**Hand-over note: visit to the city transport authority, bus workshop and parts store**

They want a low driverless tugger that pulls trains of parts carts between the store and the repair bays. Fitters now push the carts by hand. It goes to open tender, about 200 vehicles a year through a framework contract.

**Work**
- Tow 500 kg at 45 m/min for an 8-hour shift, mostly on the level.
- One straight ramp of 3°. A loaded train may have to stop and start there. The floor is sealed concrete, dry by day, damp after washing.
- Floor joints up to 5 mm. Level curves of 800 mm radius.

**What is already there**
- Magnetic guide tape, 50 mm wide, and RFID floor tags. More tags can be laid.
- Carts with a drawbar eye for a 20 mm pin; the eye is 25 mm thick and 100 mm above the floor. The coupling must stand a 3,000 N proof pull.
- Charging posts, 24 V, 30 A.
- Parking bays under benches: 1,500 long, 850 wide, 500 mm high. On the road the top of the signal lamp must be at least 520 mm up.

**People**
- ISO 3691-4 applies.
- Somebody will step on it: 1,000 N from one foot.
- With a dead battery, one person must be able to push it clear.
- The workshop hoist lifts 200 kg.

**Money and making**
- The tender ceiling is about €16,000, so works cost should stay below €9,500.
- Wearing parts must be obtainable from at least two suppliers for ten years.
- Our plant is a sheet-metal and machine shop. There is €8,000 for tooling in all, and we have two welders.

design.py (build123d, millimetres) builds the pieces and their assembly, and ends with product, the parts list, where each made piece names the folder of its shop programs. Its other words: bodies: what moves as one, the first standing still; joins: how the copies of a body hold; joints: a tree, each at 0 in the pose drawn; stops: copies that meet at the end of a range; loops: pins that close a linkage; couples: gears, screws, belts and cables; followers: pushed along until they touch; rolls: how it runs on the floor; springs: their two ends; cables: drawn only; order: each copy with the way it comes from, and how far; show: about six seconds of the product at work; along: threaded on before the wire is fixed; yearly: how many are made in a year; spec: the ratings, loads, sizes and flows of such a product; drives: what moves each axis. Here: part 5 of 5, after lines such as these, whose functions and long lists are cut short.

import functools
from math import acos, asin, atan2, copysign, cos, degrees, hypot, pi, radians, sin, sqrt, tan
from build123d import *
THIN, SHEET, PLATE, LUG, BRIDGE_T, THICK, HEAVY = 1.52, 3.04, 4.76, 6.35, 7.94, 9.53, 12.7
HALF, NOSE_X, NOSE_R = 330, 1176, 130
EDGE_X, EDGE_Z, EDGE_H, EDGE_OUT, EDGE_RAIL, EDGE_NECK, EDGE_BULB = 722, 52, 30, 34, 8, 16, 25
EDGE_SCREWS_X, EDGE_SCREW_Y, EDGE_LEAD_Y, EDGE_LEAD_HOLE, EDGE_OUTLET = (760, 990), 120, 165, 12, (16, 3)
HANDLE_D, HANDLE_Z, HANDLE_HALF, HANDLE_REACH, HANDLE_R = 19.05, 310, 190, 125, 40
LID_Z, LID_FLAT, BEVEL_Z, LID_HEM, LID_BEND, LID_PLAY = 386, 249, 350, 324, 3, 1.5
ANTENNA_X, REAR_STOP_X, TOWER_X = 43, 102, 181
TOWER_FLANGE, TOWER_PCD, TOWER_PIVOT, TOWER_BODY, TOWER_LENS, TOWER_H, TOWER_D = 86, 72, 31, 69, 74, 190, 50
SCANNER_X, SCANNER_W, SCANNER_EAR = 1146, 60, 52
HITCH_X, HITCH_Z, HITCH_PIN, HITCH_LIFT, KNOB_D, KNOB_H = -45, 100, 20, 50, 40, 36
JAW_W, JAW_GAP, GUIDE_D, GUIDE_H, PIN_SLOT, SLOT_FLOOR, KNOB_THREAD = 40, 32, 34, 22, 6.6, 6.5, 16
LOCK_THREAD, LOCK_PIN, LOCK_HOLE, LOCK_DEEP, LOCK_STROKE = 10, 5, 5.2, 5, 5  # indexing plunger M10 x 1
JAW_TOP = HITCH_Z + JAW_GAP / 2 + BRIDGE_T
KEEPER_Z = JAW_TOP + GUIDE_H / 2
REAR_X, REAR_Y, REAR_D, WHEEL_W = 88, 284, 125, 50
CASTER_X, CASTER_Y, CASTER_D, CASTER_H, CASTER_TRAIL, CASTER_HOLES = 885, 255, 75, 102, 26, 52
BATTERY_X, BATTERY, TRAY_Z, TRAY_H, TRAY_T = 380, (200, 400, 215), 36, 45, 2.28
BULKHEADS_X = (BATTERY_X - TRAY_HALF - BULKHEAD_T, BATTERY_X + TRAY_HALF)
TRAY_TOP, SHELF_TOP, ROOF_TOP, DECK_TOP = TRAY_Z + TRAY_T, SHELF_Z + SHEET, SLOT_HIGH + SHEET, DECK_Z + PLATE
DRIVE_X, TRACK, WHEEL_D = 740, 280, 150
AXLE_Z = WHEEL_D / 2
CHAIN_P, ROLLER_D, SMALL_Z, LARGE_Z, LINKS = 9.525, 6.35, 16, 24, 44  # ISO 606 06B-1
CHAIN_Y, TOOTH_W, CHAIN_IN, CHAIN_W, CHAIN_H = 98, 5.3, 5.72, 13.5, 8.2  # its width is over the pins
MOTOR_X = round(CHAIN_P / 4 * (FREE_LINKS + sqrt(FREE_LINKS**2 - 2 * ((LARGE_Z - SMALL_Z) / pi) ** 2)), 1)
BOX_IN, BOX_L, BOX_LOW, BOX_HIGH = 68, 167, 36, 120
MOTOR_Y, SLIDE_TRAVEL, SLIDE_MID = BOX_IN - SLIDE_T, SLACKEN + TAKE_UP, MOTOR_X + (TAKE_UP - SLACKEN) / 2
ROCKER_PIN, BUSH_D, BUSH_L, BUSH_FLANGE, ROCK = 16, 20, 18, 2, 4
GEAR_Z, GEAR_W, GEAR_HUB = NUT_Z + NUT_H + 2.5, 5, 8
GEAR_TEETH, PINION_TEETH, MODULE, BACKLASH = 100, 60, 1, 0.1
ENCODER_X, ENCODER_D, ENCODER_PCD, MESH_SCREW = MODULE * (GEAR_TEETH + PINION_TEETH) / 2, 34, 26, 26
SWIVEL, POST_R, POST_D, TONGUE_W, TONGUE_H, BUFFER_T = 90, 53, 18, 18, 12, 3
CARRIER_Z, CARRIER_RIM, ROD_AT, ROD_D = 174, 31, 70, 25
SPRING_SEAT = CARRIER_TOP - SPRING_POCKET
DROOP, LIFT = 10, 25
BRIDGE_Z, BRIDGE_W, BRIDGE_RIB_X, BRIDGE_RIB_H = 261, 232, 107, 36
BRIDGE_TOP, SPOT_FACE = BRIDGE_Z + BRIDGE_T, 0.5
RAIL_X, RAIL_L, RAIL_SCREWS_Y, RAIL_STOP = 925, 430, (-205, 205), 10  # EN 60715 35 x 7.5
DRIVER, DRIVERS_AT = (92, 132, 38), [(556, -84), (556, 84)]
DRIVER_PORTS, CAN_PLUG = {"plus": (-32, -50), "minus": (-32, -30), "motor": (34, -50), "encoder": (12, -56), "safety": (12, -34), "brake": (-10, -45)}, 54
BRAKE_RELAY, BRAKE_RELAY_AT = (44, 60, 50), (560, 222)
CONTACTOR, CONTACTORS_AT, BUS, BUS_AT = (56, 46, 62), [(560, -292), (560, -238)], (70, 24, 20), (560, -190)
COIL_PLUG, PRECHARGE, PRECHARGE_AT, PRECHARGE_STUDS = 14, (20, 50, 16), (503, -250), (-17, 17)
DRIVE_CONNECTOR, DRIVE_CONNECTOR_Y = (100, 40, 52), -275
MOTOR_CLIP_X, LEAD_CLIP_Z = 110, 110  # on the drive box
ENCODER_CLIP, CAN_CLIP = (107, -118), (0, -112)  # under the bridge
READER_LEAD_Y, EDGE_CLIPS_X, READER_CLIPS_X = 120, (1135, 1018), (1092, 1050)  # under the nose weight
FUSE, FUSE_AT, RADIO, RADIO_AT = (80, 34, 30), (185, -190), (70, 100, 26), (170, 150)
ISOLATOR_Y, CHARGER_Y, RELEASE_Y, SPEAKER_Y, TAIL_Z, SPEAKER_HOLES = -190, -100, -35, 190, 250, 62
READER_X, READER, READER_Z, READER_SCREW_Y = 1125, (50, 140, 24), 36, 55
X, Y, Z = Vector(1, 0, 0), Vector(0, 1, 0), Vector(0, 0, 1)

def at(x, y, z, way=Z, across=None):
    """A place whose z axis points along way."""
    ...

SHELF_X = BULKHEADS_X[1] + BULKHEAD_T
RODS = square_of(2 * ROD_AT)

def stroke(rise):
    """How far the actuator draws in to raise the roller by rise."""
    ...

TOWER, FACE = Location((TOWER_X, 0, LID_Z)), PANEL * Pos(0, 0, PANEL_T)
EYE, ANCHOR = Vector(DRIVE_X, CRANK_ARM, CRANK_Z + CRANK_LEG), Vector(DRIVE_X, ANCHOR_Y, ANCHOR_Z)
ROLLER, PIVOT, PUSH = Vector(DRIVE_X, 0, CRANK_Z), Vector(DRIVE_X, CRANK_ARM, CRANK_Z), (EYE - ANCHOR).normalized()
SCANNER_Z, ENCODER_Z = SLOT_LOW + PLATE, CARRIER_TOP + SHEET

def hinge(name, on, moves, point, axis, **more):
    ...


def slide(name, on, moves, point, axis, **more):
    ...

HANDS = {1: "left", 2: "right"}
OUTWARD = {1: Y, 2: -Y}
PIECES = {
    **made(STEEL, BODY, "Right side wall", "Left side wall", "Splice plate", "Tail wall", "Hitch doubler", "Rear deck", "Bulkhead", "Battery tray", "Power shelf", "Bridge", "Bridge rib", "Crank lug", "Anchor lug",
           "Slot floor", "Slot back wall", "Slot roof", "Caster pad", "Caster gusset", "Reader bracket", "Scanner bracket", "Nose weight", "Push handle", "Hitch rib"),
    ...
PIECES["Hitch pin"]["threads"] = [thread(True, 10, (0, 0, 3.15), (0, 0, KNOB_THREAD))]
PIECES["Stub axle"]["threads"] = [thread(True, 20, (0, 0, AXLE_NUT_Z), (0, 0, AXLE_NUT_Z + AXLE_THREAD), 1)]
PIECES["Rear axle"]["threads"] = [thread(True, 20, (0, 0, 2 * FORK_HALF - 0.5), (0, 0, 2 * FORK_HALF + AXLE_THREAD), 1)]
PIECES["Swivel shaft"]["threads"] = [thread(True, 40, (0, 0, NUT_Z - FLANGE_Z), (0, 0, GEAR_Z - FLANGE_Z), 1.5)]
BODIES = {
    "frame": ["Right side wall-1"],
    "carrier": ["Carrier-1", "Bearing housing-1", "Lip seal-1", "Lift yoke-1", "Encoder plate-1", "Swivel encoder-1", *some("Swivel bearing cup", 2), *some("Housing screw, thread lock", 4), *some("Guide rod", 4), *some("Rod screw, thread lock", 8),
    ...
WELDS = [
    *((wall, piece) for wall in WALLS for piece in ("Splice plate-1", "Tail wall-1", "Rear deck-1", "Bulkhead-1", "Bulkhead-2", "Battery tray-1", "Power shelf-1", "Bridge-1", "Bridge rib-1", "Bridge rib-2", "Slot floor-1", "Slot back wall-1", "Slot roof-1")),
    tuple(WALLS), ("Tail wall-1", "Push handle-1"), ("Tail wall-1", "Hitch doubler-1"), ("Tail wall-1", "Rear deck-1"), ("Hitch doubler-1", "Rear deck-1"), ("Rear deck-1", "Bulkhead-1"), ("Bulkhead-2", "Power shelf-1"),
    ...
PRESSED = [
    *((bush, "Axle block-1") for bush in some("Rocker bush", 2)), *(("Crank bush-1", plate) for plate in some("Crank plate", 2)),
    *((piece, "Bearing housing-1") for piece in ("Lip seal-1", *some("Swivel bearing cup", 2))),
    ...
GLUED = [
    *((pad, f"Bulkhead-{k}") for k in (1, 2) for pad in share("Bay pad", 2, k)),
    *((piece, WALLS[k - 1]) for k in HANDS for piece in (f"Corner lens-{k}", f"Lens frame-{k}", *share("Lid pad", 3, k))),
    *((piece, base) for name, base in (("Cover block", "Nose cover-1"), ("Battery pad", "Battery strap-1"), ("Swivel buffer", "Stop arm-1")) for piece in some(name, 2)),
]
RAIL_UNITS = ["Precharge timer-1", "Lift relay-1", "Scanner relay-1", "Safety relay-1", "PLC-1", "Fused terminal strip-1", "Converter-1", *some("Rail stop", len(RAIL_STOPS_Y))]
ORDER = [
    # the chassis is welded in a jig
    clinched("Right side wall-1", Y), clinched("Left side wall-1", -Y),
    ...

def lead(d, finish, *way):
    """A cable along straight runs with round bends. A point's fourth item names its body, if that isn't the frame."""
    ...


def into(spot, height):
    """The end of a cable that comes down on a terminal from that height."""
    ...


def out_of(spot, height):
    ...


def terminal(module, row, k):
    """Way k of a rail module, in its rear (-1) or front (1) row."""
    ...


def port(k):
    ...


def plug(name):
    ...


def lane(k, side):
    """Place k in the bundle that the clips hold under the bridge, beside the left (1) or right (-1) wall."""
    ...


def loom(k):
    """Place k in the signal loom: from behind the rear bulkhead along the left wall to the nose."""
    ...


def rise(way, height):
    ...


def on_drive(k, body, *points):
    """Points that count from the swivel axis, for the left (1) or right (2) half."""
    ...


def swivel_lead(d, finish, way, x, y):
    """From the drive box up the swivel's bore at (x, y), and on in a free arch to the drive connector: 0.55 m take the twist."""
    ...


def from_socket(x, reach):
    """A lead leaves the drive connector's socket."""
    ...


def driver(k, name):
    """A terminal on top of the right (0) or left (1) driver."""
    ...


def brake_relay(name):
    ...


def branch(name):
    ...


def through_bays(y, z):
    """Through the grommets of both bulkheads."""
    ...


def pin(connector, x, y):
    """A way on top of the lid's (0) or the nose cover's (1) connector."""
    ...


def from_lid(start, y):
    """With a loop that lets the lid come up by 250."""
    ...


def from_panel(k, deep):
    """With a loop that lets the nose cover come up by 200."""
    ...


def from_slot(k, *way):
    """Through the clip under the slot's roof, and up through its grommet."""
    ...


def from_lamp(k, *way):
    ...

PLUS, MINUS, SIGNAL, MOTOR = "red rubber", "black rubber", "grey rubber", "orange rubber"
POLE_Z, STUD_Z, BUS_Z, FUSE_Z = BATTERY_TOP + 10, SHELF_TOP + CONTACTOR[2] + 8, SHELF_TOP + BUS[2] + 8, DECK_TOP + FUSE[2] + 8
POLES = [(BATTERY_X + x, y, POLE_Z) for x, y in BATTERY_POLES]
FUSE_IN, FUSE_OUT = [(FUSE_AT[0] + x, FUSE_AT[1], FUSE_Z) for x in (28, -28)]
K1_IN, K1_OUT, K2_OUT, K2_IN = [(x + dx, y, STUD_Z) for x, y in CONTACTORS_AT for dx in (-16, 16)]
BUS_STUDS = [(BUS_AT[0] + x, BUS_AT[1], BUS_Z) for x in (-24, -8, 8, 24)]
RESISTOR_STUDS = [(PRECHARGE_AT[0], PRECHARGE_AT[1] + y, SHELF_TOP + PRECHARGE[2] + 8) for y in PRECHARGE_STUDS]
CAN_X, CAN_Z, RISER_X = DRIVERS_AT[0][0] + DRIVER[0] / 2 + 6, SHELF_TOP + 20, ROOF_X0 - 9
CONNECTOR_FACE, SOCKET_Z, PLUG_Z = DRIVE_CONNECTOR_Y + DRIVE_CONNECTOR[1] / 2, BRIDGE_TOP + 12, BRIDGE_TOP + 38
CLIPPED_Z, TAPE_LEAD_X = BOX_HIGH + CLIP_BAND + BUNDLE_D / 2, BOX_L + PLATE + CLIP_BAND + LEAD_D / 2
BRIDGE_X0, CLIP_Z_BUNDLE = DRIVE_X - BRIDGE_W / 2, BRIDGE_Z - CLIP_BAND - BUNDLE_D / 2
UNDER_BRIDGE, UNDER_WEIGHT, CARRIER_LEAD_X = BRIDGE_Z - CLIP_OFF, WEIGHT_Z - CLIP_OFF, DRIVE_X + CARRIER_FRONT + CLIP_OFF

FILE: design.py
# Rails
#   battery, 24 V 75 Ah: 60 A fuse, isolator, two contactors in series, both servo drivers (2 x 20 A rated; 10 mm2);
#     the timer in its coil's lead closes the second contactor 0.5 s after the first, when the resistor across it has charged the drivers at 1.2 A
#   behind the isolator, the branch block: charging 30 A (6 mm2), logic 15 A (4 mm2), brake release 3 A
#   logic, 24 V 5 A: strip ways 0 and 2 feed the converter; its output returns to ways 4 and 5, which feed ways 4 to 10: controller, PLC, the relays, the drivers' logic and the brakes
#   auxiliary, 24 V 5 A: from strip way 11, ahead of the converter, to the interface board; the lift's share leaves the board again and runs over the lift relay
# Loads and inputs
#   drive motors: servo drivers, orange leads (3 x 2.5 mm2, and 2 x 0.5 for the brake) over the drive connector and through the swivel; their encoders: the same drivers
#   brakes: both poles of each come from the drive connector to the brake relay, which at rest joins them to their own driver's brake output
#   the safety lead brings both drivers their logic supply and, over contacts of safety and scanner relay in series, the stop input, both channels of safe torque off and the brakes' supply
#   both stop buttons, safety edge, the charge socket's pilot and the release button's NC contact: safety relay. Its instant contacts drop the lift relay and have the drivers
#     brake to rest in 0.7 s, whatever the speed; its delayed ones then cut torque and the brakes' supply, so that they close, and drop both contactors
#   scanner: its warning fields go on from the scanner relay's terminals to the PLC, which slows the vehicle; its stop field trips that relay, whose instant contact has the drivers
#     brake to rest in the same 0.7 s and whose delayed ones cut torque and close the brakes; the contactors stay closed, and the vehicle goes on when the field is clear
#   muting: key on manual and the pendant's enabling button, in series on two channels, run straight to both relays, and mute edge and scanner for backing off at creep speed;
#     the PLC only reads the relays' state, and can mute nothing
#   the keyed release button on the tail, while it is held, trips the safety relay and pulls in the brake relay, which takes both brakes off the drivers
#     and puts them between its own 3 A feed and battery minus; with no power at all, a hand crank on the actuator raises the wheels
#   lift actuator: two reversing relays on the interface board, fed over the lift relay, which the safety relay closes only with the key on manual and no stop latched;
#     its potentiometer: PLC, which stops it short of each end of the suspension
#   the tower's three colours and the corner lamps: transistors on the interface board, which the PLC commands
#   tape sensor, swivel encoder, tag reader, radio, battery data, screen and drivers' CAN: navigation controller, which also feeds them
#   push buttons, selector, the pendant's drive keys and speaker: PLC
#   lid, nose cover and drive unit: one connector each; the antenna has its own at the radio
# Grey leads have several cores; lugs, plugs and cable ties are left out
CABLES = [
    lead(7, PLUS, *out_of(POLES[0], 296), (320, -270, 296), (FUSE_IN[0], -270, 296), *into(FUSE_IN, 250)),
    lead(7, PLUS, *out_of(FUSE_OUT, 243), (50, ISOLATOR_Y, TAIL_Z - 7)),
    lead(7, PLUS, (50, ISOLATOR_Y, TAIL_Z + 7), (110, ISOLATOR_Y, TAIL_Z + 7), (190, -282, 297), (BULKHEADS_X[1] + 8, -282, 297), (K1_IN[0] - 5, K1_IN[1], STUD_Z - 2)),
    lead(7, PLUS, (50, ISOLATOR_Y + 8, TAIL_Z + 3), (90, ISOLATOR_Y + 8, TAIL_Z + 3), *into(branch("feed"), TAIL_Z + 3)),
    lead(7, PLUS, *out_of(K1_OUT, 315), *into(K2_IN, 315)),
    lead(3, PLUS, *out_of(RESISTOR_STUDS[0], 268), (520, -252, 280), (545, -252, 298), *into(K2_IN, 298)),
    lead(3, PLUS, *out_of(RESISTOR_STUDS[1], 298), *into(K2_OUT, 298)),
    *(lead(7, PLUS, *out_of(K2_OUT, z), *into(driver(k, "plus"), z)) for k, z in enumerate((315, 332))),
    lead(7, MINUS, *out_of(POLES[1], 290), (440, -268, 290), (522, -268, 290), *into(BUS_STUDS[0], 280)),
    *(lead(7, MINUS, *out_of(BUS_STUDS[k + 1], z), *into(driver(k, "minus"), z)) for k, z in enumerate((295, 305))),
    lead(6, PLUS, (44, CHARGER_Y, TAIL_Z - 6), (100, CHARGER_Y, TAIL_Z - 6), *into(branch("charge"), 230)),
    lead(6, MINUS, (44, CHARGER_Y, TAIL_Z + 6), (110, CHARGER_Y, TAIL_Z + 6), (215, -276, 285), (380, -276, 285), *into(POLES[1], 290)),
    lead(4, SIGNAL, (44, CHARGER_Y + 8, TAIL_Z), (120, CHARGER_Y + 8, TAIL_Z), (170, -120, 303), *through_bays(-268, 303), (530, -322, 310), (602, -322, 310), (602, -322, 256), *rise(lane(1, -1), 350),
         (RISER_X + 6, -200, 362), (RISER_X + 6, 100, 362), *into(terminal("relay", -1, 2), 362)),
    lead(3, PLUS, *out_of(branch("brakes"), 225), (150, RELEASE_Y, TAIL_Z - 3), (32, RELEASE_Y, TAIL_Z - 3)),
    # brake release: its feed, its return, its contact in the stop circuit, the drivers' outputs and the brakes
    lead(3, PLUS, (32, RELEASE_Y + 3, TAIL_Z + 2), (140, RELEASE_Y + 3, TAIL_Z + 2), (150, 150, 305), *through_bays(264, 299), *into(brake_relay("plus"), 299)),
    lead(3, MINUS, *out_of(brake_relay("minus"), 286), (SHELF_X + 8, BRAKE_RELAY_AT[1], 286), (SHELF_X + 8, 180, SHELF_TOP + 2), (SHELF_X + 8, -150, SHELF_TOP + 2), (SHELF_X + 8, BUS_AT[1], 262), *into(BUS_STUDS[0], 262)),
    lead(3, SIGNAL, (32, RELEASE_Y - 3, TAIL_Z + 2), (130, RELEASE_Y - 3, TAIL_Z + 2), (160, -100, 311), *through_bays(-276, 304), (522, -276, 324), (575, -322, 324), (611, -322, 324), (611, -322, 236),
         (610, -304, 240), *rise(lane(4, -1), 315), (RISER_X + 32, -302, 335), (RISER_X + 32, -215, 366), (RISER_X + 32, 105, 366), *into(terminal("relay", -1, 4), 366)),
    lead(4, SIGNAL, *out_of(brake_relay("right"), 290), (536, 150, 278), (536, -100, 278), *into(driver(0, "brake"), 278)),
    lead(4, SIGNAL, *out_of(brake_relay("left"), 290), *into(driver(1, "brake"), 290)),
    lead(5, SIGNAL, *out_of(brake_relay("brakes"), 295), (BRIDGE_X0, 200, 295), (BRIDGE_X0, 160, BRIDGE_TOP + 3), (BRIDGE_X0, -215, BRIDGE_TOP + 3), (BRIDGE_X0 - 6, DRIVE_CONNECTOR_Y + 10, 322), (645, DRIVE_CONNECTOR_Y, 322),
         (665, DRIVE_CONNECTOR_Y, SOCKET_Z + 5), (DRIVE_X - DRIVE_CONNECTOR[0] / 2, DRIVE_CONNECTOR_Y, SOCKET_Z + 5)),
    lead(4, PLUS, *out_of(branch("logic"), 225), (235, -225, 235), *through_bays(-285, 288), (525, -316, 300), (595, -316, 300), (595, -316, 256), *lane(2, -1), (RISER_X, -260, 345), *into(terminal("strip", -1, 0), 345)),
    lead(4, MINUS, *out_of(BUS_STUDS[3], 262), (612, -200, 256), (612, -280, 254), *lane(0, -1), (RISER_X + 6, -215, 338), *into(terminal("strip", -1, 2), 338)),
    *(lead(4, SIGNAL, *((x + CONTACTOR[0] / 2 + dx, y + COIL_PLUG, SHELF_TOP + 32) for dx in (6, 16)), *rise(lane(3 + 2 * k, -1), 344 + 9 * k), (RISER_X + 14, -240 - 30 * k, 352 + 5 * k), (RISER_X + 14, end[1] - 35, 352 + 5 * k), *into(end, 352 + 5 * k))
      for k, ((x, y), end) in enumerate(zip(CONTACTORS_AT, (terminal("relay", -1, 0), terminal("timer", -1, 0))))),
    lead(4, SIGNAL, *out_of(terminal("relay", -1, 1), 340), (RAIL_X - 15, 106, 340), (RAIL_X - 15, 198, 340), *into(terminal("timer", -1, 1), 340)),
    lead(4, SIGNAL, *out_of(driver(1, "safety"), 290), (606, 70, 290), (606, 270, 240), (606, 300, 245), *rise(lane(5, 1), 350), (RISER_X + 6, 180, 350), *into(terminal("scanner relay", -1, 3), 350)),
    lead(4, SIGNAL, *out_of(driver(1, "safety"), 280), (546, 20, 280), (546, -90, 280), *into(driver(0, "safety"), 280)),
    lead(4, SIGNAL, *out_of(terminal("relay", 1, 4), 339), (RAIL_X + 15, 129, 339), (RAIL_X + 15, 154, 339), *into(terminal("scanner relay", 1, 2), 339)),
    # the lift relay's coil and its contacts; the scanner's warning fields
    lead(4, SIGNAL, *out_of(terminal("relay", 1, 5), 340), (RAIL_X + 67, 136, 340), (RAIL_X + 67, 165, 340), *into(terminal("lift relay", 1, 0), 340)),
    lead(4, SIGNAL, *out_of(terminal("lift relay", 1, 2), 335), (982, 150, 332), (982, 115, 280), *into(plug("lift relay"), 268)),
    lead(4, SIGNAL, *out_of(terminal("scanner relay", -1, 0), 356), (RAIL_X - 15, 143, 356), (RAIL_X - 15, 73, 356), *into(terminal("plc", -1, 14), 356)),
    *(swivel_lead(8.5, MOTOR, on_drive(k, "drive box", (MOTOR_X - 11, MOTOR_Y - 170, CLIPPED_Z), (MOTOR_X - 11, MOTOR_Y - 164, CLIPPED_Z), (MOTOR_CLIP_X - 2.1, -82, CLIPPED_Z), (MOTOR_CLIP_X - 2.1, -26, CLIPPED_Z), (0, -64, 103)), 0, -4.6 * out.Y)
      for k, out in OUTWARD.items()),
    *(swivel_lead(4, SIGNAL, on_drive(k, "drive box", (MOTOR_X + 11, MOTOR_Y - 170, CLIPPED_Z), (MOTOR_X + 11, MOTOR_Y - 164, CLIPPED_Z), (MOTOR_CLIP_X + 4.3, -84, CLIPPED_Z), (MOTOR_CLIP_X + 4.3, -62, CLIPPED_Z),
                                      (MOTOR_CLIP_X + 4.3, -44, 139), (-7.5 * out.Y, -45, 111)), -7.5, -3.5 * out.Y) for k, out in OUTWARD.items()),
    swivel_lead(4, SIGNAL, on_drive(1, "drive box", (BOX_L + PLATE + 11, 0, 84), (BOX_L + PLATE + 11, 0, 88), (TAPE_LEAD_X, 0, 102), (TAPE_LEAD_X, 0, 134), (75, 48, 127), (7.5, 48, 111)), 7.5, 0),
    # the swivel encoder's lead is clipped to the carrier and under the bridge; the short bow between the clips takes the suspension's travel
    lead(4, SIGNAL, (DRIVE_X + ENCODER_X + ENCODER_D / 2, 0, 160, "carrier"), (CARRIER_LEAD_X, 0, 160, "carrier"), (CARRIER_LEAD_X, 0, 222, "carrier"),
         *((DRIVE_X + ENCODER_CLIP[0], ENCODER_CLIP[1] + dy, UNDER_BRIDGE) for dy in (30, -28)), (DRIVE_X + 70, -172, UNDER_BRIDGE - 2), (DRIVE_X + 26, -200, PLUG_Z), (DRIVE_X + 26, CONNECTOR_FACE, PLUG_Z)),
    lead(4, SIGNAL, *from_socket(-46, 42), (650, -180, 314), *into(driver(0, "encoder"), 314)),
    lead(8.5, MOTOR, *from_socket(-38, 47), (655, -170, 316), *into(driver(0, "motor"), 316)),
    lead(8.5, MOTOR, *from_socket(-27, 55), (660, -155, 316), (612, -115, 316), (612, -10, 316), *into(driver(1, "motor"), 316)),
    lead(4, SIGNAL, *from_socket(-19, 61), (665, -146, 320), (620, -108, 326), (600, -10, 326), *into(driver(1, "encoder"), 326)),
    lead(4, SIGNAL, *from_socket(38, 45), (826, -170, 330), (RISER_X, -150, 330), (RISER_X, -28, 330), (1000, -28, 330), (1000, port(8)[1] - 14, 295), *into(port(7), 295)),
    lead(4, SIGNAL, *from_socket(45, 40), (830, -176, 322), (RISER_X, -156, 322), (RISER_X, -45, 322), (1000, -45, 322), (1000, port(6)[1], 289), *into(port(6), 289)),
    lead(4, SIGNAL, *((CAN_X + dx, side * (DRIVERS_AT[1][1] - CAN_PLUG), CAN_Z) for dx, side in ((0, 1), (18, 1), (18, -1), (0, -1)))),
    lead(4, SIGNAL, (CAN_X, DRIVERS_AT[0][1] - CAN_PLUG, CAN_Z), (BRIDGE_X0 + 10, DRIVERS_AT[0][1] - CAN_PLUG, CAN_Z), *((DRIVE_X + CAN_CLIP[0] + dx, CAN_CLIP[1], UNDER_BRIDGE) for dx in (-30, 30)),
         (RISER_X - 30, -141, CAN_Z + 8), (RISER_X, -141, CAN_Z + 8), (RISER_X, -141, 292), *into(port(1), 292)),
    lead(5, MINUS, (*(at(*ANCHOR, PUSH) * Pos(61, 0, 44)).position, "actuator"), (RISER_X + 20, 242, 324), (1000, 215, 300), *into(plug("lift"), 275)),
    lead(3, SIGNAL, (*(at(*ANCHOR, PUSH) * Pos(61, 0, 54)).position, "actuator"), (RISER_X + 4, 230, 330), (RISER_X + 4, 95, 321), *into(terminal("plc", -1, 15), 321)),
    from_lid((TOWER_X, 0, LID_Z), -10), from_lid((REAR_STOP_X, 0, LID_Z - 40), -25),
    lead(4, SIGNAL, *out_of(pin(0, 7, 25), 225), (140, 250, 290), *loom(0), (1000, 300, 250), *into(plug("tower"), 265)),
    lead(4, SIGNAL, *out_of(pin(0, 7, 10), 230), (150, 235, 300), *rise(loom(1), 343), (RISER_X + 5, 155, 343), *into(terminal("relay", -1, 5), 343)),
    lead(4, SIGNAL, (PLATE + 38, SPEAKER_Y, TAIL_Z), (100, SPEAKER_Y, TAIL_Z), *rise(loom(2), 338), (RISER_X, 125, 338), *into(terminal("plc", -1, 12), 338)),
    lead(4, SIGNAL, (RADIO_AT[0] + 41, RADIO_AT[1] + 30, DECK_TOP + 14), (232, RADIO_AT[1] + 30, DECK_TOP + 14), (232, RADIO_AT[1] + 30, 220), (190, 240, 270), *rise(loom(3), 332), (RISER_X, -55, 332), (1005, -92, 332), (1005, port(4)[1], 295), *into(port(4), 295)),
    lead(4, SIGNAL, *out_of((BATTERY_X + 60, 165, POLE_Z), 286), (440, *loom(4)[1][1:]), *rise(loom(4)[1:], 327), (RISER_X, -35, 327), (1005, -75, 327), (1005, port(5)[1], 291), *into(port(5), 291)),
    lead(3, MINUS, *out_of((ANTENNA_X, 0, LID_Z - 20), 182), (RADIO_AT[0] - 40, 30, 182), (RADIO_AT[0] - 20, 60, 275), *into((RADIO_AT[0] - 20, RADIO_AT[1], DECK_TOP + RADIO[2] + 8), 275)),
    lead(4, SIGNAL, *from_slot(0, (SCANNER_X - 40, 0, SCANNER_Z + 9), (1040, 0, SCANNER_Z + 9), (1030, 70, 150)), *into(terminal("scanner relay", 1, 3), 352)),
    lead(4, SIGNAL, *from_slot(1, (NOSE_X + EDGE_OUTLET[1], EDGE_LEAD_Y, EDGE_Z), (NOSE_X - 13, EDGE_LEAD_Y, EDGE_Z), *((x, EDGE_LEAD_Y, UNDER_WEIGHT) for x in (EDGE_CLIPS_X[0] + 12, 984)), (984, 150, 150)),
         *into(terminal("relay", 1, 3), 346)),
    lead(4, SIGNAL, *from_slot(2, (READER_X, READER[1] / 2 + 10, READER_Z + 12), (READER_X, READER_LEAD_Y - 14, READER_Z + 12), *((x, READER_LEAD_Y, UNDER_WEIGHT) for x in (READER_CLIPS_X[0] + 18, 1012)), (1012, READER_LEAD_Y, 140)),
         (990, 195, 340), (1008, -10, 285), *into(port(8), 290)),
    from_lamp(0, (1125, -215, 262), (1125, 100, 262), *into(plug("right lamp"), 262)),
    from_lamp(1, *into(plug("left lamp"), 262)),
    *(from_panel(k, deep) for k, deep in enumerate((32, 32, 34, 32, 32, 26))),
    lead(4, SIGNAL, *((FACE * Pos(-30, 0, -deep)).position for deep in (34, 48)), (1015, 150, 290), (1008, 150, 272), *into(pin(1, 8, 22), 272)),
    *(lead(d, SIGNAL, *out_of(pin(1, x, y), z), *into(end, z)) for d, x, y, end, z in (
        (6, -8, -5, terminal("plc", 1, 10), 318), (4, -8, 25, terminal("relay", 1, 0), 342), (4, 8, -25, port(3), 304))),
    # key and enabling button, to the muting inputs of both relays
    *(lead(4, SIGNAL, *out_of(pin(1, 0, y), z), *into(end, z)) for y, end, z in ((12, terminal("relay", 1, 2), 356), (31, terminal("scanner relay", 1, 0), 360))),
    *(lead(4, SIGNAL, *out_of(terminal("strip", 1, a), z), *into(end, z)) for a, end, z in (
        (0, terminal("converter", 1, 2), 332), (2, terminal("converter", 1, 0), 340), (4, port(2), 300), (9, terminal("plc", 1, 0), 314), (10, terminal("relay", 1, 1), 350))),
    lead(5, SIGNAL, *out_of(terminal("strip", 1, 11), 292), (1000, -39, 280), *into(plug("supply"), 270)),
    *(lead(3, finish, *out_of(terminal("converter", -1, a), z), (RAIL_X - 37, terminal("strip", -1, b)[1] - 12, z), *into(terminal("strip", -1, b), z)) for finish, a, b, z in ((PLUS, 2, 4, 324), (MINUS, 0, 5, 330))),
    lead(4, SIGNAL, *out_of(terminal("plc", 1, 14), 310), (1000, 98, 310), *into(plug("inputs"), 270)),
    lead(4, SIGNAL, *out_of(terminal("plc", 1, 1), 320), (1010, -110, 320), (1010, port(0)[1], 292), *into(port(0), 292)),
    lead(4, SIGNAL, *out_of(terminal("plc", -1, 10), 348), (RAIL_X - 12, 45, 348), (RAIL_X - 12, 121, 348), *into(terminal("relay", -1, 3), 348)),
]

STEER = 60

product = {
    "name": "Low-profile tugger AGV (automated guided vehicle)",
    "yearly": 200,
    "pieces": PIECES,
    "bodies": BODIES,
    "joins": [
        *([a, b, "weld"] for a, b in WELDS), *([a, b, "press"] for a, b in PRESSED), *([a, b, "glue"] for a, b in GLUED),
        *([module, "DIN rail-1", "snap"] for module in RAIL_UNITS),
    ],

    "joints": [
        slide("suspension", "frame", "carrier", (DRIVE_X, 0, CARRIER_Z), Z, range=[-DROOP, LIFT]),
        hinge("swivel", "carrier", "swivel", (DRIVE_X, 0, CARRIER_Z), Z, range=[-SWIVEL, SWIVEL]),
        hinge("swivel encoder", "carrier", "encoder pinion", (DRIVE_X + ENCODER_X, 0, GEAR_Z), Z),
        # the rocker is always free; only a level floor keeps it still until the wheels are lifted
        hinge("rocker", "swivel", "drive box", (DRIVE_X, 0, AXLE_Z), X, range=[-ROCK, ROCK], after={"lift": stroke(LIFT)}),
        *(joint for k, hand in HANDS.items() for side in [OUTWARD[k].Y] for joint in (
            hinge(f"{hand} wheel", "drive box", f"{hand} wheel", (DRIVE_X, side * TRACK / 2, AXLE_Z), Y),
            hinge(f"{hand} motor", "drive box", f"{hand} motor shaft", (DRIVE_X + side * MOTOR_X, side * CHAIN_Y, AXLE_Z), Y),
            hinge(f"{hand} rear wheel", "frame", f"{hand} rear wheel", (REAR_X, side * REAR_Y, REAR_D / 2), Y),
            hinge(f"{hand} caster", "frame", f"{hand} caster", (CASTER_X, side * CASTER_Y, CASTER_H - 10), Z),
            hinge(f"{hand} caster wheel", f"{hand} caster", f"{hand} caster wheel", (CASTER_X - CASTER_TRAIL, side * CASTER_Y, CASTER_D / 2), Y))),
        hinge("actuator pivot", "frame", "actuator", ANCHOR, X),
        slide("lift", "actuator", "actuator rod", EYE, -PUSH, range=[stroke(-DROOP), stroke(LIFT)]),
        hinge("crank", "frame", "crank", PIVOT, -X),
        hinge("roller", "crank", "roller", ROLLER, X),
        slide("hitch pin", "frame", "hitch pin", (HITCH_X, 0, JAW_TOP), Z, range=[0, HITCH_LIFT], after={"hitch lock": LOCK_STROKE}, holds_by=["Plunger bolt-1", "Hitch pin-1"]),
        slide("hitch lock", "frame", "plunger bolt", (HITCH_X, GUIDE_D / 2, KEEPER_Z), Y, range=[0, LOCK_STROKE]),
        hinge("tower", "frame", "tower", (TOWER_X, 0, LID_Z + TOWER_PIVOT), Y, range=[0, 90], holds_by=["Tower pivot-1", "Tower body-1"]),
    ],
    "stops": [
        {"joint": "suspension", "at": -DROOP, "between": ["Lift yoke-1", "Guide sleeve-1"]},
        {"joint": "suspension", "at": LIFT, "between": ["Carrier-1", "Guide sleeve-1"]},
        {"joint": "swivel", "at": -SWIVEL, "between": ["Swivel buffer-1", "Stop post-1"]},
        {"joint": "swivel", "at": SWIVEL, "between": ["Swivel buffer-2", "Stop post-2"]},
        *({"joint": "rocker", "at": angle, "between": ["Swivel fork-1", "Drive bottom plate-1"]} for angle in (-ROCK, ROCK)),
        {"joint": "hitch pin", "at": 0, "between": ["Hitch knob-1", "Pin guide-1"]},
        {"joint": "hitch pin", "at": HITCH_LIFT, "between": ["Hitch pin-1", "Keeper screw, thread lock-1"]},
        *({"joint": "hitch lock", "at": end, "between": ["Plunger bolt-1", "Indexing plunger-1"]} for end in (0, LOCK_STROKE)),
        {"joint": "tower", "at": 90, "between": ["Tower body-1", "Tower foot-1"]},
    ],
    "loops": [{"between": ["actuator rod", "crank"], "at": list(EYE), "axis": [1, 0, 0]}],
    "followers": [{"joint": "suspension", "between": ["Lift yoke-1", "Lift roller-1"], "toward": -1}],
    "couples": [
        *({"follows": f"{hand} motor", "drive": f"{hand} wheel", "between": [f"Motor sprocket-{k}", f"Wheel sprocket-{k}"], "belt": f"Chain-{k}", "ratio": LARGE_Z / SMALL_Z} for k, hand in HANDS.items()),
        {"follows": "swivel encoder", "drive": "swivel", "ratio": -GEAR_TEETH / PINION_TEETH, "between": ["Encoder pinion-1", "Swivel gear-1"]},
    ],
    "springs": [{"copy": f"Suspension spring-{k + 1}", "from": ["carrier", [DRIVE_X + x, y, SPRING_SEAT]], "to": ["frame", [DRIVE_X + x, y, BRIDGE_Z]]} for k, (x, y) in enumerate(RODS)],
    "rolls": {"along": [1, 0, 0], "wheels": [[f"{hand} {joint}", f"{tyre}-{k}"] for k, hand in HANDS.items() for joint, tyre in (("wheel", "Drive tyre"), ("rear wheel", "Rear tyre"), ("caster wheel", "Caster wheel"))]},
    # motor 1.27 N m x gearbox 20 x 0.85 x chain 1.5 at the wheel; 95 rpm is 45 m/min
    # the springs' 870 N and the unit's 355 N load the tyres, which grip 735 N at a friction of 0.6; the motors give 860 N, and the drivers limit them to that grip
    "drives": [
        *({"joint": f"{hand} wheel", "by": [f"Drive gearmotor-{k}", f"Drive gearmotor shaft-{k}"], "rated": 32, "peak": 64, "speed": 570, "brake": True} for k, hand in HANDS.items()),
        {"joint": "lift", "by": ["Lift actuator-1", "Lift actuator rod-1"], "rated": 2000, "peak": 2500, "speed": 8, "brake": True},
    ],
    "cables": CABLES,
    "order": ORDER,
    "show": [
        {"move": {"hitch lock": LOCK_STROKE}, "seconds": 0.2}, {"move": {"hitch pin": HITCH_LIFT}, "seconds": 0.4}, {"move": {"hitch pin": 0}, "seconds": 0.3}, {"move": {"hitch lock": 0}, "seconds": 0.2},
        {"move": {"lift": stroke(LIFT)}, "seconds": 0.8}, {"move": {"lift": 0}, "seconds": 0.7},
        {"move": {"swivel": STEER, "left wheel": -STEER * TRACK / WHEEL_D, "right wheel": STEER * TRACK / WHEEL_D}, "seconds": 0.8},
        {"move": {"swivel": 0, "left wheel": 0, "right wheel": 0}, "seconds": 0.8},
        {"light": True, "seconds": 0.2}, {"move": {"roll": 900}, "seconds": 2.2},
    ],
    "spec": {
        "grams": 172000,  # of the pieces, without the leads
        "size": [round(NOSE_X + EDGE_OUT + HANDLE_REACH + HANDLE_D / 2), 2 * (HALF + EDGE_OUT), LID_Z + TOWER_H], "volts": 24, "watts": 900, "run_hours": 8,
        "loads": [
            {"on": "Hitch pin-1", "newtons": 3000, "way": [-1, 0, 0], "at": [HITCH_X, 0, HITCH_Z]},  # proof pull; 500 kg of carts pull 360 N on a slope of 3 degrees
            *({"joint": f"{hand} wheel", "newton_metres": 32} for hand in HANDS.values()),
        ],
        "work": [{"drive": "lift", "by": "motor", "out": "suspension", "travel": DROOP + LIFT, "newtons": 400, "rated": 2000}],  # the unit's weight and its guides' friction
    },
}
